**Kick-off: six-axis spot welding robot with gun**

We supply builders of car-body welding lines. They want a floor-standing six-axis robot that arrives with its spot welding gun, hoses and cables fitted. They supply the control cabinet and weld inverter, and they change guns and worn gun hoses on the line themselves. Plan for 400 a year.

**Handling**
- Payload 165 kg, gun included, with its centre of mass up to 400 mm ahead of the tool flange and 100 mm off its axis.
- Wrist centre reaches 2,400 mm from the base axis.
- A full turn about the base. With hoses fitted: forearm roll ±180°, wrist bend ±110°, flange turn ±180°.
- First three axes at 100°/s, wrist axes at 130°/s.
- Repeatability ±0.3 mm.
- It holds its pose when power fails. The first three axes have mechanical end stops.

**Welding**
- At least 3.2 kN between the electrodes; 8 kA for one twentieth of the time.
- Electrodes open by 100 mm and reach 250 mm in from a panel's edge.
- The gun must close without bending the panel when the panel lies up to 7 mm off the lower electrode.
- No weld current may pass through the robot.

**Fits and supplies**
- Tool flange ISO 9409-1-125-6-M10; 16 mm electrode caps to ISO 5821.
- 400 V three-phase, 7.5 kW mean; 500 V, 55 A from the weld inverter; air at 6 bar; cooling water at 4 bar. All arrive along the floor from behind.

**Place**
- The base, with everything that fixes it to the concrete, stands within 1.0 × 1.0 m.
- At most 1,800 kg complete.
- Weld spatter, dust and leaking cooling water: IP54.

Choice of processes and suppliers is open.

---

## Carrying 165 kg at full stretch

**1. Arm lengths.** The shoulder lies 285 mm out and 650 mm up. The lower arm is 1,150 mm long; the forearm axis runs 250 mm above the elbow and 1,225 mm to the wrist centre; the flange is 230 mm further. The lower arm leans forward to 85°, so reach is 285 + 1,150 sin 85° + √(250² + 1,225²) = 2,681 mm. At 2,400 mm the elbow is still bent by about 55°, clear of the stretched pose, where it can no longer move the wrist in and out.

**2. A spring balancer at the shoulder.** At full stretch the payload alone puts 165 × 9.81 × 3.03 = 4,900 N m on J2. With the arm's own weight I estimate 11,000 N m, about 1.7 times what a 5.5 kW motor holds.
- A counterweight giving 7,400 N m at 0.5 m would weigh 1,500 kg and break the mass limit.
- Three nested springs in a swinging can pull on a pin 200 mm behind the shoulder. At 85° they give 38 kN × 194 mm = 7,400 N m, and least with the arm upright.
- The rod end is rated at 88 kN.

**3. Cycloidal reducers with their own main bearings.** A planetary unit with 3 arcmin of play would let the wrist centre drift 2.3 mm. The reducer's bearings also carry the link, so no separate bearing is needed at the main joints. J1 to J3 use 35 N m motors, J4 to J6 use 11.5 N m. Each rating is the lesser of motor and reducer, at 80% efficiency.

| Axis | Needs, N m | Rated / peak, N m |
|---|---|---|
| J1 | speeding up only | 4,900 / 12,250 |
| J2 | 6,096 with balancer, 13 of it for the 100 mm offset (estimate) | 6,552 / 16,848 |
| J3 | 4,500 (estimate) | 5,800 / 14,500 |
| J4 | 1,033 from payload, about 40 from the wrist | 1,229 / 3,101 |
| J5 | 1,033 from payload, about 40 from the wrist | 1,100 / 2,750 |
| J6 | 162 from payload | 600 / 1,500 |

The wrist figure is 1,619 N × √(0.63² + 0.1²) m. A 1,000 N m reducer would leave J4 73 N m short, so it has one of 1,250 N m. At 45:1, behind a 101:34 gear pair, its motor gives 11.5 × 45 × 101/34 × 0.8 = 1,229 N m. The larger reducer weighs 3 kg more, up to 1.8 m from the shoulder, which is 53 N m at J2. There 217:1 would give 6,076 N m, 20 short; 234:1 gives 35 × 234 × 0.8 = 6,552 N m. At J1 I estimate 3,200 kg m² at full stretch; 12,250 N m then reaches 110°/s in about 0.5 s.

**4. Wrist motors at the elbow.** At the wrist, three motors of 130 mm square and 215 mm length would stand in the way of panels, and their 30 kg would load the elbow at 1.25 m. At the back of the elbow housing they drive three concentric shafts. The price is mitre gears to shim and coupled wrist axes for the controller to correct.

## Stopping a full turn

**5. A stop that travels.** With a fixed stop, the 40 mm dog and a 30 mm pin at 257 mm radius would cost about 8° at each end. So the turret's dog pushes the pin along a slot, 44 mm each way, and the axis keeps its ±180°.

**6. Buffers at shoulder and elbow.** At each of these joints a lug on the lower arm meets polyurethane buffers 0.5° beyond the controller's limits.

**7. Hollow iron castings.** The main links are ductile iron, sand cast. Cores give closed, stiff sections and grease rooms, and 400 a year supports patterns. A weldment would need many joints around each reducer seat. Most machined faces carry 3 mm of stock; the lower arm's beam has 14 mm walls.

## Squeezing and feeding the weld

**8. Transformer on the gun.** Otherwise thousands of amperes would have to flex through six joints. Now 55 A does, in 16 mm² cores. Laminated shunts of 36 × 16 mm feed the moving electrodes: 9 kA for a twentieth of the time heats like 2,000 A, or 3.5 A/mm².

**9. Scissor gun.** A C-frame gun puts its cylinder over the weld, where panels pass. A scissor keeps it about 300 mm back from the caps. The caps lie 430 mm from the pivot and the cylinder acts at 239 mm, so 6,550 N gives 3,640 N. One piston for that force would be about 118 mm across, too wide for the 83 mm between the brackets; three of 70 mm in line fit.

**10. A floating jaw.** Cylinder, levers and both electrodes hang on two brackets that rock about the pivot. Weld force closes within the brackets, so the robot doesn't feel it. Two springs hold them back with about 500 N at 205 mm, which is 240 N at the caps. Above that the lower cap rises, by 8 mm at most.

**11. Frame and insulation.** The fixed frame is 6061-T6 plate. The brackets are 7075-T6, because every weld loads them fully. Phenolic bushes isolate both poles from the frame. Dowels in each frame joint return the electrodes to their place after service.

## Hoses that survive the turning

**12. Two bundles.** Motor cables (about 42 mm, and 32 mm on the arm) and weld supplies (45 mm) rise through J1, whose throat is 92 mm. Free lengths of 1.4 m and 1.56 m, looped above it, take the twist. They climb the arm in split clamps and part at the elbow. The section from elbow to gun unplugs and is replaced alone.

**13. Base.** All supplies enter a rear panel. A cast wall separates encoder board and motor socket from the hoses, whose side drains under the foot. A 31.75 mm steel plate spreads the load to eight M20 anchors.

## Making it

- **Sand cast, machined:** base, turret, balancer can, arm links and wrist in ductile iron; wrist cover in A356; gun levers in brass. Draft and cored openings are needed.
- **Hobbed, case hardened, ground:** 16MnCr5 gears.
- **Turned, or cut from bar and tube:** shafts, pins, cable sleeve, tool flange. The shafts and the sleeve are ground where ball bearings sit or the seal runs.
- **Laser cut, some bent or finished on the mill:** flat covers, hose brackets, gun cheeks, side plates, legs and cylinder brackets.
- **Flame cut:** floor plate and stop track.
- **Milled from bar or block:** hose clamps, gun top plate.
- **Bought:** motors with brake and absolute encoder, reducers, bearings, mitre gears, transformer, cylinder, valve, shunts, connectors.

## Putting it together

1. Lay the turret on its back; fit the J1 reducer, then the base with cable sleeve and stop.
2. Fit the lower halves of the duct clamps from below, then the connector panel and J1 motor.
3. Fit the J2 reducer, stops, motor and lower arm.
4. Close the balancer in a press and pin it with the arm upright.
5. Add the elbow housing with the J3 reducer, then its motor.
6. Add drum, forearm and bench-built wrist, then the wrist motors and J3 stops.
7. Screw the gun's adapter, top plate and cheeks to the tool flange. Build the rest of the gun on a bench and fit it between the cheeks.
8. Lay the harnesses, close the clamps and hatch, and bolt on the floor plate.

For service, gauge-pin holes reset each axis's zero, and driver holes above the duct reach its clamp screws.

## Check against the brief

The model still lacks two changes called for below: a specified torque for the motor brakes, and stops on J1 to J3 that can halt their axes without the controller's help.

| Target | Verdict |
|---|---|
| 165 kg, 400 mm ahead, 100 mm off axis | Not shown yet at J2 and J5. J4 holds 1,229 N m against 1,033, plus about 40 from the wrist, with forearm level and wrist bent square to the side. J2 holds 6,552 against 6,096 (estimate). J5 has about 30 N m in hand, before any pull from the hoses. Both loads must be worked out from weighed parts, hoses included; if they come out too high, J2 needs a bigger motor, and J5 a bigger motor and reducer. |
| Reach 2,400 mm | Met: 2,681 |
| Full turn; ±180°, ±110°, ±180° | Met by the axes: ±180°; ±200°, ±125°, ±210°. The hose loops are to be tested with roll, bend and turn combined |
| 100 and 130°/s | Met: 110, and 102 at J2; 150 at the slowest wrist axis |
| ±0.3 mm | To be tested |
| Holds pose; end stops | Brakes on all six motors, to be tested; their torque is still to be specified, and J2's needs 6,096 / 234 = 26 N m. **Missed at the end stops**: J1 to J3 have them, but they can't be relied on to halt a top-speed crash; see the weak spots below |
| 3.2 kN | Not shown: 3.64 kN at 6 bar, before friction, which may take up to 12%. The loss in seals and bushes must be worked out and measured; a larger one calls for a bigger cylinder |
| 8 kA | Shunts sized for 9 kA; heating to be tested. Whether the 60 kVA transformer drives 8 kA round the gun must be worked out with its maker's data |
| Opening 100 mm, depth 250 mm | Met: about 110; about 288 |
| Panel 7 mm off | Travel met: 8 mm. The panel bears 240 N or more meanwhile, so its bending must be worked out from the buyer's panel stiffness, then tested; if it bends, the equaliser needs softer springs |
| No weld current in robot | Met by the bushes; insulation to be tested |
| Flange and caps | Met: six M10 on a 125 mm circle, 80 mm pilot; 16 × 20 mm caps on 1 in 10 tapers |
| Guns and gun hoses changed on the line | To be tried: the gun unscrews from its cheeks, its hoses unplug at the elbow |
| 7.5 kW mean | To be tested |
| 1.0 × 1.0 m | Met: 880 × 890, over the lifting brackets |
| 1,800 kg | Met on estimate: 1,590, or up to 1,740 if the castings come out heavy; to be weighed |
| IP54 | To be tested. Sealed at motors, plugs, grease rooms and dry room; the passage through J1 is only drained. |

Weak spots, all still open:
- J2 has, by estimate, about 7% of continuous torque in hand, and its motor runs at 3,978 of 4,000 rpm at full speed.
- The stops won't take a top-speed crash undamaged; the controller must brake first. Before release all three must be made to halt their axes at full load, reach and speed without its help, even if they bend, and be tested in such a crash. J1 then carries ½ × 3,200 × 1.92² = 5,900 J; halted within 20 mm at the pin, that is 295 kN on a track held by two M16 screws. How far each stop has to give, and what its screws and casting then bear, must be worked out.
- The balancer springs work at about 860 MPa at full reach and 270 MPa upright (estimate). Their fatigue life over that swing must be worked out, and the coils changed if it is short; then it needs a test.

design.py (build123d, millimetres) builds the pieces and their assembly, and ends with product, the parts list, where each made piece names the folder of its shop programs. Part 1 of 5:

FILE: design.py
"""Six-axis spot welding robot, 165 kg payload, with a pneumatic X-type transformer gun."""

import math
from collections import defaultdict
from functools import cache
from typing import NamedTuple

from build123d import *


# ---------------------------------------------------------------- kinds of feature
# A feature lies on a face that looks along `axis` at `level`; its spots are (x, y), (x, z) or (y, z).

STOCK = 3  # left on cast faces that are machined
LEAD_IN = 1
EDGE = 0.5
PLAY = 0.04  # off a small spigot or a journal
PILOT_PLAY = 0.2  # off a large milled pilot
EASE = 0.12  # on a milled seat for a bought pilot
CLOSE = 0.02  # on the two seats that put the J5 reducer in line with the bearing opposite
TIGHT = 0.012  # on the seat of a bearing or keyed gear
SLOT_PLAY = 1  # along the slot for a dowel that only clocks
TAPER = 1 / 10  # of the electrode seats, on the diameter
CUTTER_R = 19.05 / 2
PITCH = {3: 0.5, 4: 0.7, 5: 0.8, 6: 1, 8: 1.25, 10: 1.5, 12: 1.75, 16: 2, 20: 2.5}
CLEARANCE = {3: 3.2, 4: 4.5, 5: 5.5, 6: 6.6, 8: 9, 10: 11, 12: 13.5, 16: 17.5, 20: 22}
HEAD = {3: (5.5, 2.5), 4: (7, 3), 5: (8.5, 4), 6: (10, 5), 8: (13, 6), 10: (16, 8), 12: (18, 10), 16: (24, 14), 20: (30, 17)}
WAYS = {"+X": (1, 0, 0), "-X": (-1, 0, 0), "+Y": (0, 1, 0), "-Y": (0, -1, 0), "+Z": (0, 0, 1), "-Z": (0, 0, -1)}
CENTRE = ((0, 0),)


def polar(d, angles, about=(0, 0)):
    return tuple((about[0] + d / 2 * math.cos(math.radians(a)), about[1] + d / 2 * math.sin(math.radians(a))) for a in angles)


def circle(d, count, about=(0, 0)):
    """A bolt circle that straddles the first axis."""
    return polar(d, [(k + 0.5) * 360 / count for k in range(count)], about)


def grid(us, vs):
    return tuple((u, v) for u in us for v in vs)


def oblong(u0, v0, u1, v1, r=0):
    return ((u0, v0, r), (u1, v0, r), (u1, v1, r), (u0, v1, r))


def swung(corners, angle, about=(0, 0)):
    c, s = math.cos(math.radians(angle)), math.sin(math.radians(angle))
    return tuple((about[0] + c * u - s * v, about[1] + s * u + c * v, *r) for u, v, *r in corners)


def site(axis, level, spot=(0, 0)):
    """The place on a face, with its z along the axis."""
    u, v = spot
    origin = {"X": (level, u, v), "Y": (u, level, v), "Z": (u, v, level)}[axis[1]]
    return Plane(origin, x_dir=(0, 1, 0) if axis[1] == "X" else (1, 0, 0), z_dir=WAYS[axis]).location


def sites(feature):
    return [site(feature.axis, feature.level, spot) for spot in feature.spots]


class Seat(NamedTuple):
    """A face of diameter `face` and a stepped bore in it; each step is (diameter, level of its floor)."""
    axis: str
    level: float
    face: float
    steps: tuple = ()
    spots: tuple = CENTRE

    def section(self):
        mouth = self.face or self.steps[0][0] + 2 * LEAD_IN
        points, top = [(0, 25), (mouth, 25), (mouth, 0)], -LEAD_IN
        if self.steps and self.face:
            points.append((self.steps[0][0] + 2 * LEAD_IN, 0))
        for d, floor in self.steps:
            points += [(d, top), (d, top := -abs(floor - self.level))]
        return points + [(0, points[-1][1])]


class Spigot(NamedTuple):
    """A face with a pilot standing on it."""
    axis: str
    level: float
    face: float
    d: float
    height: float
    spots: tuple = CENTRE

    def section(self):
        h = self.height
        return [(0, 25), (self.face, 25), (self.face, 0), (self.d, 0), (self.d, h - LEAD_IN), (self.d - 2 * LEAD_IN, h), (0, h)]


class Rim(NamedTuple):
    """The chamfer round a faced boss of diameter d"""
    axis: str
    level: float
    d: float
    spots: tuple = CENTRE

    def section(self):
        return [(self.d - 4 * LEAD_IN, LEAD_IN), (self.d + 2 * LEAD_IN, -2 * LEAD_IN), (self.d + 2 * LEAD_IN, LEAD_IN)]


class Flat(NamedTuple):
    """An oblong pad, milled flat."""
    axis: str
    level: float
    size: tuple
    spots: tuple = CENTRE


class Drilled(NamedTuple):
    """Holes for screws of size m whose heads bear at `level`, in a counterbore `sink` deep."""
    axis: str
    level: float
    spots: tuple
    m: int
    depth: float
    sink: float = 0
    size: float = 0  # of a blind hole that takes no screw

    @property
    def d(self):
        return self.size or CLEARANCE[self.m]

    def section(self):
        d, head = self.d, HEAD[self.m][0] + 2
        mouth = [(0, self.sink), (head, self.sink), (head, 0), (d, 0)] if self.sink else [(0, 1), (d, 1)]
        return mouth + [(d, -self.depth), (0, -self.depth - 0.3 * self.size)]


class Tapped(NamedTuple):
    """Threads `depth` deep; the tap drill goes on to `core`, or three pitches further."""
    axis: str
    level: float
    spots: tuple
    m: int
    depth: float
    through: bool = False
    fine: float = 0
    core: float = 0

    @property
    def pitch(self):
        return self.fine or PITCH[self.m]

    @property
    def drill(self):
        return round(self.m - self.pitch + 0.001, 1), self.core or self.depth + 3 * self.pitch

    def section(self):
        d, deep = self.drill
        tip = [(0, -self.depth)] if self.through else [(d, -self.depth), (d, -deep), (0, -deep - d / 2 * math.tan(math.radians(20)))]
        return [(0, 1), (self.m, 1), (self.m, -self.depth), *tip]


class Reamed(NamedTuple):
    """H7 holes for dowels and pins."""
    axis: str
    level: float
    spots: tuple
    d: float
    depth: float

    def section(self):
        return [(0, 1), (self.d, 1), (self.d, -self.depth), (0, -self.depth)]


class Slotted(NamedTuple):
    """A slot for a dowel of diameter d. It fits across, and leaves SLOT_PLAY toward the pilot or first dowel at `about`"""
    axis: str
    level: float
    spots: tuple
    d: float
    depth: float
    about: tuple = (0, 0)


class Round(NamedTuple):
    """A turned piece from z = 0 up; each step of its outside and its bore is (diameter, z at which it ends)."""
    outside: tuple
    bore: tuple = ()

    def side(self, steps, out):
        """The corners of one side, with every standing edge broken."""
        points, z = [], 0
        for k, (d, end) in enumerate(steps):
            before, after = (not 0 <= n < len(steps) or out * (d - steps[n][0]) > 3 * EDGE for n in (k - 1, k + 1))
            points += [(d - 2 * EDGE * out, z), (d, z + EDGE)] if before and d else [(d, z)]
            points += [(d, end - EDGE), (d - 2 * EDGE * out, end)] if after and d else [(d, end)]
            z = end
        return points

    @property
    def length(self):
        return self.outside[-1][1]

    def section(self):
        return self.side(self.outside, 1) + self.side(self.bore or ((0, self.length),), -1)[::-1]


class Contour(Round):
    """A turned piece with tapers; its outside and its bore are given corner by corner, as (diameter, z)."""

    def side(self, steps, out):
        return list(steps)


def stepped(*steps):
    """The corners of a stepped outside."""
    return tuple(Round(steps).side(steps, 1))


class Cone(NamedTuple):
    """A male 1 in 10 taper whose small end, of diameter d, lies at `level`; it may run out in a cove."""
    axis: str
    level: float
    d: float
    length: float
    cove: float = 0
    spots: tuple = CENTRE

    def section(self):
        deep = self.length + self.cove
        return [(self.d - TAPER, 1), (self.d + TAPER * deep, -deep, self.cove), (self.d + 30, -deep), (self.d + 30, 1)]


class Gear(NamedTuple):
    """Spur teeth from z = span[0] to span[1] on a blank; keyway is (width, reach from the axis), grub the set screw's z."""
    module: float
    teeth: int
    span: tuple
    blank: Round
    keyway: tuple = ()
    grub: float = 0

    def grub_hole(self):
        hub, bore = (next(d for d, end in steps if end > self.grub) for steps in self.blank)
        return Tapped("-X", -hub / 2, ((0, self.grub),), 6, (hub - bore) / 2 + 1, True)


class Hub(NamedTuple):
    """A keyed hub; grub is its set screw's z."""
    blank: Round
    keyway: tuple
    grub: float

    grub_hole = Gear.grub_hole


class Sheet(NamedTuple):
    """A flat blank with its holes (spots, diameter) and windows; each bend is (x at which it starts, angle)."""
    t: float
    corners: tuple
    holes: tuple = ()
    windows: tuple = ()
    bends: tuple = ()

    @property
    def radius(self):
        return round(1.5 * self.t)

    def allowance(self, angle):
        return math.radians(abs(angle)) * (self.radius + 0.43 * self.t)

    def flange(self, k):
        """Where the flat lies after its first k bends."""
        at = Location()
        for x, angle in self.bends[:k]:
            z = self.t + self.radius if angle > 0 else -self.radius
            at = at * Pos(x, 0, z) * Rot(0, -angle, 0) * Pos(-x - self.allowance(angle), 0, -z)
        return at


CARRIER_PIN, CASE_PIN, ZERO_PIN = range(3)


class Reducer(NamedTuple):
    """Diameters of a cycloidal reducer, then how far its flange and its end lie behind the carrier's face, and its screws.
    pins: the angles of the carrier's dowel, the case's dowel and, if it has one, the case's hole for the mastering pin."""
    carrier: float
    spigot: float
    flange: float
    front: float
    back: float
    length: float
    input: float
    case_spots: tuple
    case_m: int
    spots: tuple
    m: int
    pins: tuple
    pin: float = 10

    def pin_hole(self, k, axis, level, about=(0, 0), depth=0):
        radius = math.hypot(*(self.case_spots if k else self.spots)[0])
        return Reamed(axis, level, polar(2 * radius, self.pins[k:k + 1], about), self.pin, depth or self.pin + 2)

    def pin_slot(self, k, axis, level, about=(0, 0), depth=0):
        return Slotted(*self.pin_hole(k, axis, level, about, depth), about)

    def case_holes(self):
        return Drilled("+Z", -self.front, self.case_spots, self.case_m, self.back - self.front + 1)

    def carrier_threads(self):
        return Tapped("+Z", 0, self.spots, self.m, 1.8 * self.m)


class Motor(NamedTuple):
    """A servo motor's flange, shaft and key, then the lengths at which stator, brake and encoder end, and the size of its power plug."""
    square: float
    pilot: float
    bolt_circle: float
    m: int
    flange: float
    shaft: float
    reach: float
    key: tuple
    stator: float
    brake: float
    encoder: float
    plug: int

    def holes(self):
        return Drilled("-Z", -self.flange, circle(self.bolt_circle, 4), self.m, self.flange + 1)

    def threads(self, axis, level, about):
        return Tapped(axis, level, circle(self.bolt_circle, 4, about), self.m, 1.5 * self.m + 2)

    def power_socket(self):
        return self.square / 2 + math.ceil(0.75 * self.plug), 20, -self.stator

    def encoder_socket(self):
        return self.square / 2 + 18, -22, -self.brake + 10


class Clamp(NamedTuple):
    """Bores (x, diameter) on the split plane, and the x of the screw at each end."""
    bores: tuple
    screw: float

    def spots(self):
        return (-self.screw, 0), (self.screw, 0)


# ---------------------------------------------------------------- axes and pose
SHOULDER = (285, 650)  # J2, out and up from the mounting face
LOWER_ARM = 1150
ELBOW_OFFSET = 250
FOREARM = 1225
WRIST = 230
LEAN = 46  # lower arm, back from upright
RISE = 16  # forearm, above level
GUN_TILT = 6  # flange axis, forward of plumb
GUN_OPEN = 15
SWING = 180  # J1, each way
LEAN_RANGE = (-60, 85)  # J2, forward of upright
ELBOW_RANGE = (15, 240)  # J3, between lower arm and forearm
OVERTRAVEL = 2  # from the controller's limit to the mechanical stop of J1
BUFFER_LEAD = 0.5  # and to the buffers of J2 and J3, which have their stroke beyond it

# ---------------------------------------------------------------- bought drives
NOSE = 7  # a carrier stands this far out of its case
RECESS = 4  # and sits this deep in its link
MOTOR_GAP = 48  # from a main reducer's end to its motor's flange
J1 = Reducer(310, 370, 450, 55, 85, 120, 170, circle(412, 16), 12, circle(240, 12), 16, (0, 0))
J2 = Reducer(320, 380, 464, 43, 73, 130, 56, circle(428, 24), 12, polar(230, [a + b for a in (34, 154, 274) for b in (-30, -15, 0, 15, 30)]), 16, (334, 270))
J3 = Reducer(244, 290, 356, 42, 70, 120, 56, circle(328, 18), 12, polar(190, [a + b for a in (60, 180, 300) for b in (-30, -10, 10, 30)]), 16, (0, 180, 280))
J4 = Reducer(220, 236, 280, 17, 35, 88, 84, circle(258, 12), 10, circle(200, 12), 10, (180, 180, 0))
J5 = Reducer(136, 160, 200, 34, 52, 82, 50, circle(180, 10), 8, polar(112, [s * a for s in (1, -1) for a in range(48, 150, 25)]), 10, (180, 0, 180))
J6 = Reducer(116, 130, 166, 18, 32, 58, 32, circle(148, 12), 8, circle(100, 12), 8, (60, 0, 180), 8)
MAIN_MOTOR = Motor(180, 114.3, 200, 12, 18, 35, 70, (10, 20.8), 185, 240, 285, 40)
WRIST_MOTOR = Motor(130, 110, 145, 8, 13, 22, 55, (6, 13.8), 130, 175, 215, 23)
MAIN_TORQUE, WRIST_TORQUE = (35, 90), (11.5, 29)  # rated and peak at the motor, N m
MAIN_AMPS, WRIST_AMPS = 21, 7  # at the rated torque
REDUCTION = {"J1": 45, "J2": 234, "J3": 217, "J4": 45, "J5": 71, "J6": 81}
REDUCER_TORQUE = {"J1": 4900, "J2": 7000, "J3": 5800, "J4": 1250, "J5": 1100, "J6": 600}  # rated, N m
REDUCER_PEAK = 2.5  # times rated, while speeding up
EFFICIENCY = 0.8
BACKLASH = 0.12
BEARINGS = {"6202": (15, 35, 11), "6004": (20, 42, 12), "6203": (17, 40, 12), "6907": (35, 55, 10), "6007": (35, 62, 14), "6014": (70, 110, 20), "6820": (100, 125, 13)}

# ---------------------------------------------------------------- hose clamps
CLAMP_WIDTH, SADDLE, CLAMP_EAR, CLAMP_WALL, CLAMP_MOUTH = 40, 30, 8, 5, 2
TWIN = Clamp(((-26, 32), (18, 45)), 53)  # motor cables and dress pack, side by side
SINGLE = Clamp(((0, 45),), 36)
BRACKET_T = 6.35
CLIP_T, CLIP_REACH = 2.5, 24  # loop clips: the bundle lies this far from the screw

# ---------------------------------------------------------------- stops and zero positions
# J1 turns more than a whole turn: the turret's dog takes a pin along to the end of its slot
STOP_RADIUS, STOP_LEVEL, DOG_HALF, STOP_NOSE, STOP_NECK = 257, 191, 20, 30, 30
STOP_TRAVEL = (DOG_HALF + STOP_NOSE / 2 + STOP_RADIUS * math.sin(math.radians(OVERTRAVEL))) / math.cos(math.radians(OVERTRAVEL))
STOP_SPOTS, STOP_END = grid((STOP_RADIUS - 3,), (-92, 92)), STOP_TRAVEL + STOP_NECK / 2
STOP_TRACK = Sheet(25.4, swung(((-28, -120, 14), (12, -120, 20), (28, -72, 20), (28, 72, 20), (12, 120, 20), (-28, 120, 14)), 0, (STOP_RADIUS, 0)),
                   windows=(oblong(STOP_RADIUS - 15.3, -STOP_END, STOP_RADIUS + 15.3, STOP_END, 14),))
STOP_SCREWS = Drilled("+Z", STOP_TRACK.t, STOP_SPOTS, 16, STOP_TRACK.t + 1)
STOP_FLOAT, STOP_WASHER = 1.5, (17, 45, 6)  # the washer, DIN 6340, keeps the pin from tipping out of the slot
STOP_RELIEF = 11  # plain bore ahead of the thread, in which the washer's screw stretches
STOP_THREAD = Tapped("-Z", STOP_RELIEF, CENTRE, 16, 21)
STOP_PIN = Round(((STOP_NECK, STOP_TRACK.t + STOP_FLOAT), (50, 42), (STOP_NOSE, 66)), ((CLEARANCE[STOP_THREAD.m], STOP_RELIEF), (0, 66)))
# J2 and J3: two blocks on each reducer's flange carry the buffers that a lug of the lower arm meets.
BLOCK_X, BLOCK_HALF, BLOCK_HEIGHT = (-12.5, 31.5), 53, 54
BUFFER_D, BUFFER_T, BUFFER_SPOT = 40, 20, (9.5, 34)
BLOCK_SCREWS = Drilled("+Z", BLOCK_HEIGHT - 13, ((0, -28.2), (0, 28.2)), 12, BLOCK_HEIGHT - 12, 14)
BUFFER_THREADS = {side: Tapped(axis, side * BLOCK_HALF, (BUFFER_SPOT,), 8, 12) for side, axis in ((1, "+Y"), (-1, "-Y"))}
J2_BLOCKS, J3_BLOCKS = ((-30, 1), (180, -1)), ((40, -1), (80, 1))  # the angle on the flange, and the end that has the buffer
# Each axis is mastered by a gauge pin through a reamed hole in each of its links
J1_ZERO, ZERO_POST = ((248, 166),), 278


def block_radius(r):
    return math.hypot(*r.case_spots[0]) * math.cos(math.pi / len(r.case_spots))


def stop_lug(r, blocks, arm_angles, about=(0, 0)):
    """The lug's outline on the arm: it lies between the faces of the two buffers, each with the arm at that stop."""
    x = block_radius(r) + BUFFER_SPOT[0]
    first, second = (swung([(x + u, side * (BLOCK_HALF + BUFFER_T - 1), 4) for u in (-BUFFER_D / 2 - 3, BUFFER_D / 2 + 3)], angle - arm, about)
                     for (angle, side), arm in zip(blocks, arm_angles))
    return first + second[::-1]


# ---------------------------------------------------------------- base; z = 0 is the mounting face
FOOT, FOOT_T = oblong(-305, -400, 305, 400, 20), 35
TUB_HEIGHT = 295
TUB = ((0, 20), (594, 20), (648, TUB_HEIGHT, 4), (624, TUB_HEIGHT, 4), (574, 40, 12), (360, 40, 15), (338, 157), (0, 157))
J1_FACE = 150
DUCT_END, DUCT_TOP = -430, 148
DUCT = ((DUCT_END - 5, -220), (-235, -220, 30), (-100, -117), (-100, 117), (-235, 220, 30), (DUCT_END - 5, 220))
DUCT_ROOM = ((-412, -194, 10), (-243, -194, 20), (-90, -80), (-90, 80), (-243, 194, 20), (-412, 194, 10))
DUCT_FLOOR, DUCT_CEILING = 16, 126
PEDESTAL_CEILING, PEDESTAL_LAND = 121, 280  # the heads of the J1 carrier's screws bear on this land all round
# A wall parts the dry room, with the motor socket and the board, from the hoses; their side drains under the foot
DRY_WALL, DRY_ROOM = oblong(-460, 0, -276, 230, 10), oblong(-412, 14, -288, 194, 6)
GROMMET_D, GROMMET_BORE = 50, 42
ANCHORS = Drilled("+Z", FOOT_T - 2, grid((-205, 205), (-365, -300, 300, 365)), 20, FOOT_T, 6)
FOOT_HOLES = Drilled("+Z", FOOT_T, grid((-120, 0, 120), (-372, 372)), 8, FOOT_T + 4)  # bolt it to the machine
FOOT_RELIEFS = Drilled("-Z", -STOCK, FOOT_HOLES.spots, 8, 10, size=16)  # for the heads of those bolts
FORK_AT = (280, 335)
FORK_SCREWS = Drilled("+Z", 30, ((0, -32), (0, 32)), 16, 34, 6)
J1_SCREWS = Drilled("-Z", J1_FACE - 26, J1.spots, J1.m, 28, 6)
PLATE_SPOTS = grid((-150, 0, 150), (11, 137))
BASE_CLAMPS = {"base": (-240, 80), "duct": (-240, -92)}  # motor cables, dress pack
BASE_CLAMP_SPOTS = tuple((x, y + u) for x, y in BASE_CLAMPS.values() for u, _ in SINGLE.spots())
DRIVER_HOLES = Drilled("+Z", DUCT_TOP, BASE_CLAMP_SPOTS, 16, DUCT_TOP - DUCT_CEILING + 1)  # the clamps are opened from above
TUB_DRAIN = Drilled("+Z", 40, ((215, 0),), 12, 36)
HATCHES = (oblong(-410, -184, -342, -6, 12), oblong(-410, 20, -342, 184, 12))
HATCH_SPOTS, HATCH_EDGE = grid((-410, -345), (-205, 7, 205)), oblong(-426, -215, -328, 215, 8)
BATTERY_SIZE, BATTERY_SPOT, BATTERY_THREADS = (40, 78, 20), (-368, 100), Tapped("+Z", 0, ((0, -33), (0, 33)), 4, 8)  # under the cover
BATTERY_SCREWS = tuple((BATTERY_SPOT[0] + u, BATTERY_SPOT[1] + v) for u, v in BATTERY_THREADS.spots)
HATCH_COVER = Sheet(1.9, HATCH_EDGE, ((HATCH_SPOTS, 6.6), (BATTERY_SCREWS, 4.5)))
HATCH_GASKET = Sheet(2, HATCH_EDGE, ((HATCH_SPOTS, 6.6),), HATCHES)
SLEEVE_LEVEL, SLEEVE_FLANGE = J1_FACE - 12, 162
SLEEVE_BOLTS = Drilled("-Z", PEDESTAL_CEILING, circle(142, 4), 6, 30)
BASE_CUTS = (
    Flat("-Z", 0, (800, 840), ((-65, 0),)), Flat("-Z", 5, (220, 32), ((230, 0),)),  # the foot, and its drain
    Seat("+Z", J1_FACE + RECESS, 380, ((J1.carrier + EASE, J1_FACE), (SLEEVE_FLANGE, SLEEVE_LEVEL))),
    J1.pin_slot(CARRIER_PIN, "+Z", J1_FACE), Reamed("+Z", ZERO_POST, J1_ZERO, J1.pin, 15),
    Seat("+Z", STOP_LEVEL, 50, (), STOP_SPOTS), Tapped("+Z", STOP_LEVEL, STOP_SPOTS, 16, 30),
    Flat("-X", DUCT_END, (470, 190), ((0, DUCT_TOP / 2),)),
    ANCHORS, J1_SCREWS, FOOT_HOLES, FOOT_RELIEFS, SLEEVE_BOLTS, DRIVER_HOLES, TUB_DRAIN,
    Flat("+Z", FOOT_T - 2, (70, 140), grid((-FORK_AT[0] - 5, FORK_AT[0] + 5), (-FORK_AT[1] - 5, FORK_AT[1] + 5))),
    Tapped("+Z", FOOT_T - 2, grid((-FORK_AT[0], FORK_AT[0]), [s * FORK_AT[1] + v for s in (-1, 1) for _, v in FORK_SCREWS.spots]), 16, FOOT_T, True),
    Tapped("-Z", 0, BASE_CLAMP_SPOTS, 6, DUCT_FLOOR + 1, True),
    Tapped("+Z", DUCT_TOP, HATCH_SPOTS, 6, 14),
    Tapped("-X", DUCT_END, PLATE_SPOTS, 6, 13))
FLOOR_SPOTS = grid((-430,), (-390, -280, 280, 390)) + grid((365,), (-180, -60, 60, 180))  # for M20 anchors in the concrete
FLOOR_PLATE = Sheet(31.75, oblong(-470, -430, 410, 430, 15))
FLOOR_CHAMFER = 2  # cleans up the flame-cut edge
FLOOR_HOLES = Drilled("+Z", FLOOR_PLATE.t, grid((-240, 240), (-240, 240)), 8, FLOOR_PLATE.t + 1)  # under the foot; they bolt it to the machine
FLOOR_CUTS = (Tapped("+Z", FLOOR_PLATE.t, ANCHORS.spots, 20, FLOOR_PLATE.t + 1, True), Drilled("+Z", FLOOR_PLATE.t, FLOOR_SPOTS, 20, FLOOR_PLATE.t + 1), FLOOR_HOLES)
FORK_LOOP, FORK_SLOT, FORK_X = oblong(-110, -20, 110, 120, 22), oblong(-85, 25, 85, 98, 10), (34, 104)
FORK_CUTS = (Flat("-Z", 0, (72, 140), ((-4, 0),)), FORK_SCREWS)

# Connector plate, seen from inside: (y, z)
UNION_SPOTS = ((-168, 102), (-128, 102), (-168, 52), (-128, 52), (-88, 102))
SIGNAL_SPOT, WELD_SPOT, POWER_SPOT, ENCODER_SPOT = (-88, 52), (-36, 60), (40, 74), (132, 42)
POWER_SCREWS = grid((POWER_SPOT[0] - 16, POWER_SPOT[0] + 16), (POWER_SPOT[1] - 51.5, POWER_SPOT[1] + 51.5))  # size 16B housing
BOARD_SIZE, BOARD_T, BOARD_SPOT, BOARD_STANDOFF = (110, 56), 1.6, (130, 96), 10
BOARD_SCREWS = Drilled("+Z", BOARD_T, grid((-50, 50), (-23, 23)), 3, 2)
STANDOFF_SPOTS = tuple((BOARD_SPOT[0] + u, BOARD_SPOT[1] + v) for u, v in BOARD_SCREWS.spots)
CONNECTOR_PLATE = Sheet(4.76, oblong(-212, 2, 212, DUCT_TOP - 1, 6),
                        ((PLATE_SPOTS, 6.6), (UNION_SPOTS, 16.4), ((SIGNAL_SPOT,), 12.4), ((WELD_SPOT,), 40.4), ((ENCODER_SPOT,), 20.4)),
                        (oblong(POWER_SPOT[0] - 18, POWER_SPOT[1] - 43, POWER_SPOT[0] + 18, POWER_SPOT[1] + 43, 3),))
PANEL_EARTH = Tapped("+Z", CONNECTOR_PLATE.t, ((172, 40),), 5, 6, True)
CONNECTOR_CUTS = (Tapped("+Z", CONNECTOR_PLATE.t, POWER_SCREWS, 4, 6, True), Tapped("+Z", CONNECTOR_PLATE.t, STANDOFF_SPOTS, 3, 6, True), PANEL_EARTH)

# ---------------------------------------------------------------- J1 drive
SLEEVE_D, SLEEVE_BORE, SLEEVE_LENGTH = 110, 100, 205  # its 15 degree nose leads into the O-ring and the lip seal
MOUTH_SEAT, MOUTH_GRIP = 101, 25
CABLE_SLEEVE = Contour((*stepped((SLEEVE_FLANGE - PILOT_PLAY, 11.5)), (SLEEVE_D, 11.5), (SLEEVE_D, SLEEVE_LENGTH - 10), (105, SLEEVE_LENGTH - EDGE), (104, SLEEVE_LENGTH)),
                       ((SLEEVE_BORE + 6, 0), (SLEEVE_BORE, 3), *grid((SLEEVE_BORE, MOUTH_SEAT), (SLEEVE_LENGTH - MOUTH_GRIP - 1,)),
                        (MOUTH_SEAT, SLEEVE_LENGTH - EDGE), (MOUTH_SEAT + 1, SLEEVE_LENGTH)))
SLEEVE_THREADS = Tapped("-Z", 0, SLEEVE_BOLTS.spots, 6, 12, True)
CABLE_MOUTH = Contour(stepped((MOUTH_SEAT + 0.09, MOUTH_GRIP), (122, 39)), ((96, 0), (92, 2), (92, 22), (95, 29), (102, 35), (110, 39)))
CENTRE_GEAR = Gear(3, 88, (0, 26), Round(((270, 26),), ((130, 26),)))
CENTRE_GEAR_SCREWS = Drilled("+Z", 17, circle(152, 6), 8, 18, 10)
SWING_PINION = Gear(3, 22, (24, 52), Round(((56, 24), (72, 52)), ((35, 52),)), MAIN_MOTOR.key, 12)
GEAR_LEVEL = J1_FACE + J1.length + 4
J1_MOTOR_ANGLE = 110
J1_MOTOR = polar(CENTRE_GEAR.module * (CENTRE_GEAR.teeth + SWING_PINION.teeth), [J1_MOTOR_ANGLE])[0]

# ---------------------------------------------------------------- turret, in the base's frame
DECK, J1_PAD, SEAL_LEVEL = 335, 345, 311
POST_PAD = DECK + 2
J2_FACE = -70
CHEEK = J2_FACE + J2.back
J2_PAD = J2_FACE + J2.length + MOTOR_GAP
TRUNNION, BALANCER_Y, LUG_FACE, TRUNNION_BOSS = (-318, 598), -160, 222, 150
SIDE_Y = -372
SIDE_WALL = ((-400, 300), (-5, 300), (-5, 568, 30), (-88, 637, 30), (-330, 630), (-400, 590))
FAR_WALL = ((-400, 300), (-165, 300), (-185, 480, 60), (-250, 630), (-330, 630), (-400, 590))
CRADLE = ((-340, 720), (-340, 452, 40), (-226, DECK, 40), (20, DECK, 12), (20, 720))
KEEL = ((-400, 468), (-400, 280), (-216, 280))
CHEEK_LEG = ((80, 305), (410, 305), (412, 450, 30), (470, 500, 8), (500, 640), (90, 560))
SIDE_PADS = (oblong(-232, 556, -138, 613, 8), oblong(-232, 495, -138, 525, 8), oblong(-122, 510, -85, 528, 6))
ARCH = oblong(-378, 345, -250, 432, 34)
SIDE_CLAMP, DECK_CLAMPS = (-125, 432), {"deck": (-265, -45), "cradle": (-354, -45)}  # motor cables, dress pack
PAD_Y = SIDE_Y - 8
GUARD_SPOTS, POST_SPOTS = ((-372, 478), (-305, 478)), ((100, -140), (100, -180))
TRUNNION_SPOTS = circle(82, 4)
DECK_CLIP = Tapped("+Z", J1_PAD, ((J1_MOTOR[0], J1_MOTOR[1] + 102),), 6, 12)
DECK_EARTH = Tapped("+Z", J1_PAD, ((J1_MOTOR[0] + 68, J1_MOTOR[1] + 102),), 5, 9)
J1_OUTLET = Tapped("+Z", DECK - 2, ((55, 120),), 10, 12, fine=1, core=30)  # grease
DECK_DRAINS = Drilled("+Z", DECK, ((-372, -100), (-372, -190), (300, -62), (337, 145)), 8, 40)  # also bolt it to the machine
WALL_HOLES = (Drilled("-Y", SIDE_Y, ((-40, 550),), 8, 36), Drilled("+Y", 40, grid((122, 200, 245, 315, 358), (385,)), 8, 44))  # likewise
J2_ZERO, EAR_T = (248, 45), 30  # radius of the mastering pin, and the lean at which it enters the arm's stop lug
TURRET_CUTS = (
    DECK_DRAINS, *WALL_HOLES,
    J1.pin_slot(CASE_PIN, "-Z", J1_FACE + J1.back), J2.pin_slot(CASE_PIN, "-Y", CHEEK, SHOULDER),
    Reamed("+Z", DECK, J1_ZERO, J1.pin, 36), Reamed("+Y", EAR_T, polar(2 * J2_ZERO[0], [90 + J2_ZERO[1]], SHOULDER), J2.pin, EAR_T + 2),
    Seat("-Z", J1_FACE + J1.back, 480, ((J1.spigot + EASE, J1_FACE + J1.length + 2),)),
    Seat("-Z", SEAL_LEVEL, 150, ((130, SEAL_LEVEL + 12), (116, DECK + 7))),
    Flat("+Z", J1_PAD, (188, 210), ((J1_MOTOR[0], J1_MOTOR[1] + 11),)), DECK_CLIP, DECK_EARTH,
    Seat("+Z", J1_OUTLET.level, 22, (), J1_OUTLET.spots), J1_OUTLET,
    Seat("+Z", J1_PAD, 0, ((MAIN_MOTOR.pilot + EASE / 2, J1_PAD - 14),), (J1_MOTOR,)),
    MAIN_MOTOR.threads("+Z", J1_PAD, J1_MOTOR),
    Tapped("-Z", J1_FACE + J1.back, J1.case_spots, J1.case_m, 23),
    Flat("+Z", POST_PAD, (90, 110), ((90, -160),)),
    Tapped("+Z", POST_PAD, POST_SPOTS, 8, 16),
    Tapped("+Z", POST_PAD, ((60, -120),), 10, 12, fine=1, core=34),
    Tapped("+Z", DECK, tuple((x + u, y) for x, y in DECK_CLAMPS.values() for u, _ in SINGLE.spots()), 6, 14),
    Seat("-Y", CHEEK, 472, ((J2.spigot + EASE, J2_FACE + J2.length + 2),), (SHOULDER,)),
    Tapped("-Y", CHEEK, tuple((SHOULDER[0] + u, SHOULDER[1] + v) for u, v in J2.case_spots), J2.case_m, 23),
    Seat("+Y", J2_PAD, 290, ((MAIN_MOTOR.pilot + EASE / 2, J2_PAD - 14),), (SHOULDER,)),
    MAIN_MOTOR.threads("+Y", J2_PAD, SHOULDER),
    Tapped("+Y", J2_PAD, polar(224, (90, 270), SHOULDER), 10, 12, fine=1, core=38),
    *(cut for axis, s in (("-Y", -1), ("+Y", 1)) for cut in (
        Seat(axis, BALANCER_Y + s * LUG_FACE, 156, ((60, BALANCER_Y + s * 176),), (TRUNNION,)), Rim(axis, BALANCER_Y + s * LUG_FACE, TRUNNION_BOSS, (TRUNNION,)),
        Tapped(axis, BALANCER_Y + s * LUG_FACE, circle(82, 4, TRUNNION), 8, 18))),
    Tapped("-Y", PAD_Y, GUARD_SPOTS + tuple((SIDE_CLAMP[0], SIDE_CLAMP[1] + x) for x, _ in TWIN.spots()), 6, 14))
HOSE_GUARD = Sheet(4.76, oblong(-14, -54, 250, 54, 8), ((((0, -33.5), (0, 33.5)), 6.6),), bends=((20, 90), (96, -90)))
CLAMP_POST = Sheet(BRACKET_T, oblong(-16, -22, 400, 22, 6), ((((0, 0), (40, 0)), 9),), bends=((224, 90),))
POST_CLAMP = 323  # along the post's flat

# ---------------------------------------------------------------- balancer; z runs from its trunnions to the rod's pin
CAN_D, CAN_BORE, CAN_REAR, CAN_FRONT, CAN_BOSS = 282, 246, -205, 275, 172
ROD_PIN_SPOT = (-15, 200)  # on the lower arm
FRONT_SCREWS = Drilled("+Z", 14, circle(264, 12), 10, 16, 16)
BUSH_FLANGE, WIPER = 16, (48, 4)  # the wiper's seat; behind it lies a ring of grease
BUSH_SCREWS = Drilled("-Z", 7, circle(72, 3), 6, 10, 8)
BUSH_NIPPLE = Tapped("+X", 43, ((0, 10),), 6, 8, core=22)
CAP_SCREWS = Drilled("+Z", 3.04, circle(104, 4), 6, 4)
CAN_CUTS = (
    Seat("+Z", CAN_FRONT, 300, ((CAN_BORE + 2, CAN_FRONT - 7),)),
    Seat("-Z", CAN_REAR - 4, 140),
    *(Seat(axis, s * CAN_BOSS, 110, ((55, s * (CAN_BOSS - 31)),)) for axis, s in (("-Y", -1), ("+Y", 1))),
    Tapped("+Z", CAN_FRONT, FRONT_SCREWS.spots, 10, 19),
    Tapped("-Z", CAN_REAR - 4, CAP_SCREWS.spots, 6, 11))
SPRINGS = {"Outer spring": (238, 24, 5.9, 540), "Middle spring": (184, 19, 8, 550), "Inner spring": (140, 15, 10.5, 530)}  # outside, wire, coils, free length
# Each spring has a step of its own at both ends: the front plate centres its outside, the disc its inside
SPRING_STEP, SPRING_PLAY, FRONT_PILOT = 4, 2, 5
SPRING_SEATS = Seat("-Z", -FRONT_PILOT, 0, tuple((outer + SPRING_PLAY, k * SPRING_STEP - FRONT_PILOT) for k, (outer, *_) in enumerate(SPRINGS.values(), 1)))
FRONT_PLATE_T = 25
FRONT_PLATE_CUTS = (Spigot("-Z", 0, 300, CAN_BORE + 2 - PILOT_PLAY, FRONT_PILOT), SPRING_SEATS, Seat("+Z", FRONT_PLATE_T, 110, ((56, 5),)), FRONT_SCREWS,
                    Tapped("+Z", FRONT_PLATE_T, BUSH_SCREWS.spots, 6, 19, True))
ROD_D, ROD_LENGTH, ROD_END_REACH = 40, 486, 72
# The rod end is ISO 12240-4, series K
ROD_END_D = 30  # bore in the ball (H7)
ROD_END_TH = 30  # thread
ROD_END_PITCH = 2  # thread pitch
ROD_END_B = 37  # ball width
ROD_END_C = 25  # eye width
ROD_END_HEAD = 70  # eye diameter
ROD_END_BALL = 50.8  # ball diameter
ROD_END_H = 110  # ball's centre to the end of the stud
ROD_END_TL = 66  # thread length
ROD_CUTS = (Tapped("-Z", 0, CENTRE, 20, 42), Tapped("+Z", ROD_LENGTH, CENTRE, ROD_END_TH, 42, fine=ROD_END_PITCH))
ROD_BUSH = Round(((86, BUSH_FLANGE), (56 - PLAY, 110)), (WIPER, (44, 14), (ROD_D, 110)))
DISC_T, DISC_RIM, DISC_HUB = 24, 10, 32
DISC_STEPS = tuple(zip((outer - 2 * wire - SPRING_PLAY for outer, wire, *_ in SPRINGS.values()), (DISC_RIM + SPRING_STEP, DISC_RIM + 2 * SPRING_STEP, DISC_HUB)))
SPRING_DISC = Round(((238, DISC_RIM), *DISC_STEPS), ((22, DISC_T), (ROD_D, DISC_HUB)))
TRUNNION_PIN = Round(((104, 12), (60 - PLAY, 61.8), (50 - PLAY, 91)))
TRUNNION_SCREWS = Drilled("-Z", 7, TRUNNION_SPOTS, 8, 6, 8)
ROD_PIN = Round(((84, 8), (40 - PLAY, 70 - ROD_END_B / 2), (ROD_END_D - PLAY / 2, 122)))
ROD_PIN_SCREWS = Drilled("-Z", 0, circle(64, 4), 6, 9)

# ---------------------------------------------------------------- lower arm; x runs from J2 to J3, z to its back
ARM_PARTING, ARM_FACE, HUB_FACE, ARM_WALL = -160, -304, -310, 14
J3_FACE = -112
ARM_ROWS = (  # x, outer y, inner y, front and back of the outer face, front and back at the parting
    (60, ARM_FACE, -80, -106, 84, -166, 120),
    (260, ARM_FACE, -96, -96, 88, -160, 118),
    (460, ARM_FACE, -116, -82, 92, -143, 128),
    (660, ARM_FACE, -128, -70, 94, -124, 141),
    (860, ARM_FACE, -132, -62, 94, -106, 145),
    (1060, ARM_FACE, -128, -58, 80, -104, 98))
SHOULDER_HUB = ((0, J2_FACE - 8), (170, J2_FACE - 8, 4), (176, J2_FACE + RECESS + STOCK), (356, J2_FACE + RECESS + STOCK), (366, ARM_PARTING), (350, HUB_FACE - STOCK), (0, HUB_FACE - STOCK))
SHOULDER_WELL = ((0, -330), (322, -330), (318, -272, 4), (284, -272), (284, -255), (310, -240, 8), (310, -106, 14), (0, -106))
ELBOW_HUB = ((0, J3_FACE + RECESS + STOCK), (294, J3_FACE + RECESS + STOCK), (302, ARM_PARTING), (276, HUB_FACE, 5), (0, HUB_FACE))
ELBOW_DISH = ((0, -330), (252, -330), (238, -203, 10), (100, -203, 10), (86, -251, 5), (0, -251))
LUG_D, LUG_Y, SLOT_Y = 156, (-222, -102), (-189, -131)
ROD_SLOT = ((-150, 120), (-75, 146), (-15, 156), (125, 170), (125, 300), (-150, 300))
ARM_FRAMES = (oblong(272, -48, 322, 40, 8), oblong(334, -68, 386, 40, 8))
ARM_WINDOWS = (oblong(282, -38, 312, 30, 6), oblong(344, -48, 376, 30, 6), oblong(398, -44, 434, 40, 8), oblong(452, -42, 566, 46, 42), oblong(640, -34, 822, 42, 16))
ARM_CLAMPS, ARM_PAD = ((238, 28), (862, 28)), -320
SHOULDER_COVER_Y, COVER_T = -269, 1.9
SHOULDER_COVER_SPOTS = polar(299, (25, 155, 235, 305))
GUARD_PLATE_SPOTS = polar(336, (-38, 5, 48))
SHOULDER_GUARD_EDGE = ((135, -145), (28, -45, 30), (-48, 72, 10), (-42, 128, 8), (20, 122, 40), (78, 190), (200, 190), (200, -145))
SHOULDER_GUARD_EYE = tuple((*p, 14) for p in polar(104, range(15, 360, 60), (68, 62)))
ARM_COVER_SPOTS = grid((622, 826), (-42, 56))
ARM_COVER = Sheet(COVER_T, oblong(608, -52, 836, 66, 8), ((ARM_COVER_SPOTS, 6.6),), (oblong(680, -24, 816, 28, 22),))
J2_SCREWS = Drilled("-Y", J2_FACE - 34, J2.spots, J2.m, 36, 8)
J3_SCREWS = Drilled("-Y", J3_FACE - 88, tuple((LOWER_ARM + u, v) for u, v in J3.spots), J3.m, 90, 8)
ARM_PLUG = Tapped("-Y", -248, ((LOWER_ARM, 0),), 10, 12, fine=1, core=34)
SHOULDER_PLUGS = Tapped("-Y", -106, polar(120, (90, 210, 330)), 10, 30, True, 1)
ARM_DRAINS = Drilled("+Y", -120, grid((665, 800), (-16, 24)), 8, 32)  # also bolt it to the machine
J2_LUG = stop_lug(J2, J2_BLOCKS, (90 - LEAN_RANGE[1] - BUFFER_LEAD, 90 - LEAN_RANGE[0] + BUFFER_LEAD))
J3_LUG = stop_lug(J3, J3_BLOCKS, (180 - ELBOW_RANGE[0] + BUFFER_LEAD, 180 - ELBOW_RANGE[1] - BUFFER_LEAD), (LOWER_ARM, 0))
J2_LUG_Y, J3_LUG_Y = J2_FACE + J2.front - 16, J3_FACE + J3.front - 16  # they pass over the heads of the reducers' screws
J3_ZERO = (LOWER_ARM - math.hypot(*J3.case_spots[0]), 0)
ARM_CUTS = (
    J2.pin_slot(CARRIER_PIN, "+Y", J2_FACE), J3.pin_slot(CARRIER_PIN, "+Y", J3_FACE, (LOWER_ARM, 0)),
    Reamed("+Y", J2_LUG_Y, ((J2_ZERO[0], 0),), J2.pin, 15), Reamed("+Y", J3_LUG_Y, (J3_ZERO,), J3.pin, 15),
    Seat("+Y", J2_FACE + RECESS, 370, ((J2.carrier + EASE, J2_FACE),)),
    Seat("+Y", J3_FACE + RECESS, 308, ((J3.carrier + EASE, J3_FACE),), ((LOWER_ARM, 0),)),
    Seat("-Y", HUB_FACE, 364), Seat("-Y", SHOULDER_COVER_Y, 314),
    Seat("-Y", ARM_PLUG.level, 100, (), ARM_PLUG.spots),
    Seat("-Y", LUG_Y[0], 96, ((40, SLOT_Y[0] + 3), (ROD_END_D, LUG_Y[1] + 2)), (ROD_PIN_SPOT,)),
    J2_SCREWS, J3_SCREWS, ARM_PLUG, SHOULDER_PLUGS, ARM_DRAINS,
    Tapped("-Y", LUG_Y[0], circle(64, 4, ROD_PIN_SPOT), 6, 14),
    Tapped("-Y", SHOULDER_COVER_Y, SHOULDER_COVER_SPOTS, 6, 12),
    Tapped("-Y", HUB_FACE, GUARD_PLATE_SPOTS, 6, 14),
    Tapped("-Y", ARM_FACE, ARM_COVER_SPOTS, 6, ARM_WALL + 1, True),
    Tapped("-Y", ARM_PAD, tuple((x, z + s) for x, z in ARM_CLAMPS for s, _ in TWIN.spots()), 6, 14))

# ---------------------------------------------------------------- elbow housing; x runs along J4 from above J3
ELBOW = (0, -ELBOW_OFFSET)
J3_SEAT = J3_FACE + J3.back
J3_PAD = J3_FACE + J3.length + MOTOR_GAP
ELBOW_RING = ((0, J3_SEAT - STOCK), (356, J3_SEAT - STOCK), (360, 0), (354, 40, 12), (276, 44, 5), (264, J3_PAD + STOCK), (0, J3_PAD + STOCK))
ELBOW_WEB = ((60, -250), (140, -365), (262, -300, 40), (300, -135), (300, -40), (178, -40), (178, -76), (40, -80))
TWIST_PAD, WRIST_PAD, CASE_BACK, CASE_FACE = 155, 250, 256, 335
CASE_D, LOBE_HALF, LOBE_Y = 302, 73, 210
ROLL_PINION = Gear(2, 34, (30, 50), Round(((42, 30), (72, 50)), ((22, 50),)), WRIST_MOTOR.key, 15)
ROLL_WHEEL = Gear(2, 101, (0, 18), Round(((206, 18), (96, 32), (84, 39)), ((70, 39),)), (12, 38.3), 25)
BEND_PINION = Gear(2, 50, (14, 34), Round(((42, 14), (104, 34)), ((22, 34),)), WRIST_MOTOR.key, 7)
BEND_WHEEL = Gear(2, 85, (28, 46), Round(((62, 28), (174, 46), (45, 50)), ((40, 13), (35, 50))), (10, 19.9), 21)
MOTOR_PITCH = ROLL_WHEEL.module * (ROLL_WHEEL.teeth + ROLL_PINION.teeth) / 2
ROLL_WHEEL_X = 296
BEND_WHEEL_X = ROLL_WHEEL_X - BEND_WHEEL.blank.length
DRUM_PILOT = 230
DRUM_SCREWS = Drilled("-X", CASE_BACK, polar(270, (-57, -43, 43, 62, 81, 99, 118, 137, 223, 237)), 12, 81)
DRUM_DOWEL = polar(270, (-90,))
BOX_SPOTS = ((232, -275), (232, -205))
ELBOW_BRACKET_SPOTS, JUNCTION_SPOTS = ((290, 10), (290, 38)), ((272, -32), (304, -32))
CASE_PLUG = Tapped("-X", 258, ((0, 100),), 10, 12, fine=1, core=38)
J3_PLUGS = Tapped("+Y", J3_PAD, polar(216, (0, 270), ELBOW), 10, 12, fine=1, core=38)
LOBE_CLIPS = Tapped("+Z", LOBE_HALF - 3, ((260, -180), (260, 180)), 6, 12)
ELBOW_CUTS = (
    Seat("+Z", LOBE_CLIPS.level, 36, (), LOBE_CLIPS.spots), LOBE_CLIPS,
    Seat("-Y", J3_SEAT, 368, ((J3.spigot + EASE, J3_FACE + J3.length + 2),), (ELBOW,)),
    Tapped("-Y", J3_SEAT, tuple((u, v - ELBOW_OFFSET) for u, v in J3.case_spots), J3.case_m, 25),
    J3.pin_slot(CASE_PIN, "-Y", J3_SEAT, ELBOW), J3.pin_hole(ZERO_PIN, "-Y", J3_SEAT, ELBOW, 86),
    Seat("+Y", J3_PAD, 280, ((MAIN_MOTOR.pilot + EASE / 2, J3_PAD - 14),), (ELBOW,)),
    MAIN_MOTOR.threads("+Y", J3_PAD, ELBOW), J3_PLUGS,
    Seat("+X", CASE_FACE, 320, ((DRUM_PILOT, CASE_FACE - 7),)),
    Flat("-X", TWIST_PAD, (160, 130), ((0, 5.5),)), Seat("-X", TWIST_PAD, 0, ((WRIST_MOTOR.pilot + EASE / 2, TWIST_PAD + 10),)),
    WRIST_MOTOR.threads("-X", TWIST_PAD, (0, 0)),
    *(cut for y in (-MOTOR_PITCH, MOTOR_PITCH) for cut in (
        Flat("-X", WRIST_PAD, (134, 134), ((y, 0),)),
        Seat("-X", WRIST_PAD, 0, ((WRIST_MOTOR.pilot + EASE / 2, WRIST_PAD + 20),), ((y, 0),)),
        WRIST_MOTOR.threads("-X", WRIST_PAD, (y, 0)))),
    DRUM_SCREWS, Slotted("+X", CASE_FACE, DRUM_DOWEL, 10, 12),
    Seat("-X", CASE_PLUG.level, 24, (), CASE_PLUG.spots), CASE_PLUG,
    Tapped("-Y", -LOBE_Y, ELBOW_BRACKET_SPOTS + JUNCTION_SPOTS, 8, 12),
    Tapped("-Y", -30, BOX_SPOTS, 6, 14))
ELBOW_BRACKET = Sheet(BRACKET_T, ((-16, -52, 6), (150, -52, 6), (205, -14, 30), (300, -14, 10), (332, 8, 10), (258, 136, 10), (218, 114, 10), (205, 50, 40), (150, 4, 6), (-16, 4, 6)),
                      ((tuple((0, -z) for _, z in ELBOW_BRACKET_SPOTS), 9),), bends=((24, 90), (121, -90)))
ELBOW_CLAMP, ELBOW_CLAMP_ANGLE = (272, 60), 30  # on the bracket's flat
JUNCTION_PLATE = Sheet(BRACKET_T, ((-18, 256, 6), (298, 256, 8), (298, 484, 8), (205, 484, 8), (205, 320, 8), (-18, 320, 6)),
                       ((tuple((0, x) for x, _ in JUNCTION_SPOTS), 9),
                        (JUNCTION_UNIONS := ((274, 434), (274, 466), (232, 414), (232, 450), (274, 402)), 16.4),
                        (JUNCTION_WELD := ((243, 356),), 40.4)), bends=((162, -135),))
BOX_SIZE, BOX_AT = (90, 80, 130), (242, -30, -240)

# ---------------------------------------------------------------- drum and forearm, along the same x
DRUM_FRONT, DRUM_FRONT_D = 600, 322
J4_FACE = DRUM_FRONT + J4.back
DRUM = ((0, CASE_FACE - 9), (240, CASE_FACE - 9), (242, CASE_FACE - STOCK), (CASE_D, CASE_FACE - STOCK), (308, 486), (313, 490), (315, 570), (DRUM_FRONT_D, 574, 3),
        (DRUM_FRONT_D, DRUM_FRONT + STOCK), (0, DRUM_FRONT + STOCK))
DRUM_ROOM = ((0, 300), (208, 300), (204, 338, 3), (136, 338, 3), (132, CASE_FACE - 9), (96, CASE_FACE - 9), (96, 366), (282, 366, 14), (292, 566, 14), (228, 566), (228, 640), (0, 640))
DRUM_CLAMP, DRUM_PAD = 470, 168
DRUM_PASSAGES = Drilled("-X", 338, circle(170, 6), 8, 30)  # for the grease; they also bolt it to the machine
DRUM_PLUG = Tapped("+Y", DRUM_PAD - 2, ((DRUM_CLAMP + 36, -32),), 10, 12, fine=1, core=32)  # grease
DRUM_CUTS = (
    DRUM_PASSAGES, Seat("+Y", DRUM_PLUG.level, 22, (), DRUM_PLUG.spots), DRUM_PLUG,
    Spigot("-X", CASE_FACE, 320, DRUM_PILOT - PILOT_PLAY, 6), Seat("-X", CASE_FACE - 6, 0, ((110 - TIGHT, CASE_FACE + 20), (102, 369))),
    Seat("+X", DRUM_FRONT, 360, ((J4.spigot + EASE, 562),)), Rim("+X", DRUM_FRONT, DRUM_FRONT_D), Rim("-X", CASE_FACE, CASE_D),
    Tapped("-X", CASE_FACE, DRUM_SCREWS.spots, 12, 24), Reamed("-X", CASE_FACE, DRUM_DOWEL, 10, 10),
    Tapped("+X", DRUM_FRONT, J4.case_spots, J4.case_m, 19), J4.pin_slot(CASE_PIN, "+X", DRUM_FRONT),
    Tapped("+Y", DRUM_PAD, tuple((DRUM_CLAMP, s) for s, _ in SINGLE.spots()), 6, 14))
ROLL_SHAFT = Round(((70 + TIGHT, 59), (78, 67), (60 - PLAY, 296)), ((55, 12), (43, 296)))
ROLL_KEY, ROLL_KEYS = (12, 8, 32), (20, 277)  # sized for the motor's torque, which spares the tube's wall
# An Oldham coupling takes up the offset between the J6 motor and its shaft
COUPLING_X, COUPLING_D, COUPLING_DISC, TENON = TWIST_PAD + 25, 50, 14, (12, 5.5)
MOTOR_HUB = Hub(Round(((COUPLING_D, 30),), ((WRIST_MOTOR.shaft, 30),)), WRIST_MOTOR.key, 15)
SHAFT_HUB = Hub(Round(((COUPLING_D, 21),), ((17, 21),)), (5, 10.8), 10)
# Each long shaft is located at the wrist and floats at the elbow; bearings and gears sit on short journals
# Its journals are ground from the bar, so their steps are low, and a shim ring on each gives the bearing its shoulder
BEND_SHAFT_X, TWIST_SHAFT_X = (BEND_WHEEL_X + 14, FOREARM - 50), (BEND_WHEEL_X - 21, FOREARM - 18)
BEND_LENGTH, TWIST_LENGTH = BEND_SHAFT_X[1] - BEND_SHAFT_X[0], TWIST_SHAFT_X[1] - TWIST_SHAFT_X[0]
BEND_JOURNAL, SMALL_JOURNAL, SHIM = 35, 17, 1
BEND_SHAFT = Round(((BEND_JOURNAL + TIGHT, 47), (36, BEND_LENGTH - 45), (BEND_JOURNAL + TIGHT, BEND_LENGTH)), ((22, BEND_LENGTH),))

TWIST_SHAFT = Round(((SMALL_JOURNAL + TIGHT, 34), (18 - PLAY, TWIST_LENGTH - 31), (SMALL_JOURNAL + TIGHT, TWIST_LENGTH)))
STEADY_X = 708  # a bush at mid-span lifts the inner shaft's whirling speed to 10000 rpm; it turns 3240 at most
BEND_KEY, SMALL_KEY = (10, 6, 25), (5, 5, 14)
KEY_DEPTH = {12: 5, 10: 3.7, 5: 3}  # DIN 6885; 10 x 6 is its low form, for hollow shafts
BEND_KEYS, TWIST_KEYS = (18, BEND_LENGTH - 15), (10, TWIST_LENGTH - 9)
WRIST_JOINT = -210  # from the wrist centre
COLLAR_END, COLLAR_CLAMP, COLLAR_PAD = FOREARM + WRIST_JOINT, 915, 98
TUBE_PAD_X, TUBE_PAD_Y = 846, -87
FOREARM_SKIN = ((0, J4_FACE - RECESS - STOCK), (238, J4_FACE - RECESS - STOCK), (238, 658, 3), (162, 658, 8), (158, 872, 20), (180, 886, 6),
                (184, COLLAR_END + STOCK), (0, COLLAR_END + STOCK))
FOREARM_ROOM = ((0, 580), (138, 580), (136, 880), (156, 900), (156, 975, 10), (112, 985), (112, 1060), (0, 1060))
FOREARM_SCREWS = Drilled("+X", 658, J4.spots, J4.m, 25)
WRIST_SCREWS = Drilled("+X", WRIST_JOINT + 23, circle(156, 10), 10, 25)
WRIST_DOWEL, WRIST_PILOT = polar(156, (0,)), 120
FOREARM_CUTS = (
    J4.pin_slot(CARRIER_PIN, "-X", J4_FACE), J4.pin_hole(ZERO_PIN, "-X", J4_FACE - RECESS, depth=29),
    Seat("-X", J4_FACE - RECESS, 292, ((J4.carrier + EASE, J4_FACE),)), Seat("+X", COLLAR_END, 200, ((WRIST_PILOT, COLLAR_END - 7),)),
    FOREARM_SCREWS, Tapped("+X", COLLAR_END, WRIST_SCREWS.spots, 10, 19), Reamed("+X", COLLAR_END, WRIST_DOWEL, 10, 10),
    Tapped("+Y", COLLAR_PAD, tuple((COLLAR_CLAMP, s) for s, _ in SINGLE.spots()), 6, 14),
    Tapped("-Y", -COLLAR_PAD, ((COLLAR_CLAMP, -20), (COLLAR_CLAMP, 20)), 8, 12), Tapped("-Y", TUBE_PAD_Y, grid((TUBE_PAD_X,), (-16, 16)), 6, 9))

# ---------------------------------------------------------------- wrist; the origin is its centre, y is J5
HEAD_D, HEAD_HALF, HEAD_FRONT, RIB_TOP = 146, 62, 52, 58
J5_FACE = HEAD_HALF - RECESS
NECK = ((0, WRIST_JOINT - 8), (128, WRIST_JOINT - 8), (128, WRIST_JOINT - STOCK), (182, WRIST_JOINT - STOCK), (182, WRIST_SCREWS.level, 3),
        (130, WRIST_SCREWS.level, 5), (98, -135, 40), (96, -95, 60), (106, -40), (0, -40))
LARGE_MITRE = (2.5, 32, 13, ((56, 79),), ((42, 36), (40 - TIGHT, 48), (BEND_JOURNAL, 79)), (10, 19.9))  # module, teeth, face, hub, bore, keyway
SMALL_MITRE = (2, 24, 10, ((34, 35),), ((SMALL_JOURNAL - TIGHT, 35),), (5, 10.8))  # its press fit carries the torque; a shim behind each mitre gear sets the mesh
CARTRIDGE_Y = (-36, -87)
WRIST_TRUNNION_SCREWS = Drilled("+Z", 44, circle(80, 6), 6, 19, 8)
HEAD_PLUGS = tuple(Tapped(axis, s * 69, ((-8, 0),), 10, 12, fine=1, core=27) for axis, s in (("+Z", 1), ("-Z", -1)))  # grease in and out
WRIST_BODY_CUTS = (
    *(cut for port in HEAD_PLUGS for cut in (Seat(port.axis, port.level, 22, (), port.spots), port)),
    J5.pin_slot(CARRIER_PIN, "+Y", J5_FACE), J5.pin_hole(ZERO_PIN, "+Y", RIB_TOP),
    Spigot("-X", WRIST_JOINT, 196, WRIST_PILOT - PILOT_PLAY, 5),
    Seat("+X", HEAD_FRONT, 100, ((90, -46), (62 - TIGHT, -94))),
    Seat("+Y", HEAD_HALF, 156, ((J5.carrier + CLOSE, J5_FACE), (88, 20))), Seat("-Y", -HEAD_HALF, 156, ((60, -28),)),
    WRIST_SCREWS, Slotted("-X", WRIST_JOINT, WRIST_DOWEL, 10, 12),
    Tapped("+Y", J5_FACE, J5.spots, J5.m, 18), Tapped("-Y", -HEAD_HALF, WRIST_TRUNNION_SCREWS.spots, 6, 14))
FORK_HALF, NEAR_CHEEK, GEAR_FLOOR = 66, -112, -88
FAR_CHEEK = J5_FACE + J5.front
J6_FACE = WRIST - 20
J6_SEAT = J6_FACE - J6.back
WRIST_GEAR = Gear(2, 27, (5, 19), Round(((26.8, 5), (58, 19)), ((SMALL_JOURNAL - 2 * TIGHT, 19),)), (5, 10.8))
IDLER_GEAR = Gear(2, 30, (0, 14), Round(((64, 14),), ((31, 3), (35 - TIGHT, 14))))
IDLER_X = WRIST_GEAR.module * (WRIST_GEAR.teeth + IDLER_GEAR.teeth) / 2
SIDE_X = 2 * IDLER_X
COVER_D, TONGUE = 224, oblong(0, -58, 170, 58, 40)
FORK_GAP = ((-140, -140), (130, -140), (130, -86), (78, -12, 10), (78, 12, 10), (130, 86), (130, 140), (-140, 140))
FAR_CHEEK_D, BARREL_D = J5.flange + 2, J6.flange + 2
BARREL = ((0, 70), (150, 70), (152, 145, 30), (BARREL_D, 166, 6), (BARREL_D, J6_SEAT + STOCK), (0, J6_SEAT + STOCK))
COVER_SCREWS = Drilled("+Z", 9, polar(206, (45, 100, 155, 205, 260, 315)) + ((154, -30), (154, 30)), 6, 10, 16)
SLEEVE_SCREWS = Drilled("+Z", 51, ((0, -35), (0, 35)), 5, 6)
BARREL_PLUGS = tuple(Tapped(axis, s * 73, ((138, 0),), 10, 12, fine=1, core=46) for axis, s in (("+Z", 1), ("-Z", -1)))  # grease in and out
SUPPORT_Y, SUPPORT_GAP = -70, 1  # the reducer alone locates J5 along its axis: the bearing opposite stands clear of its seat's floor
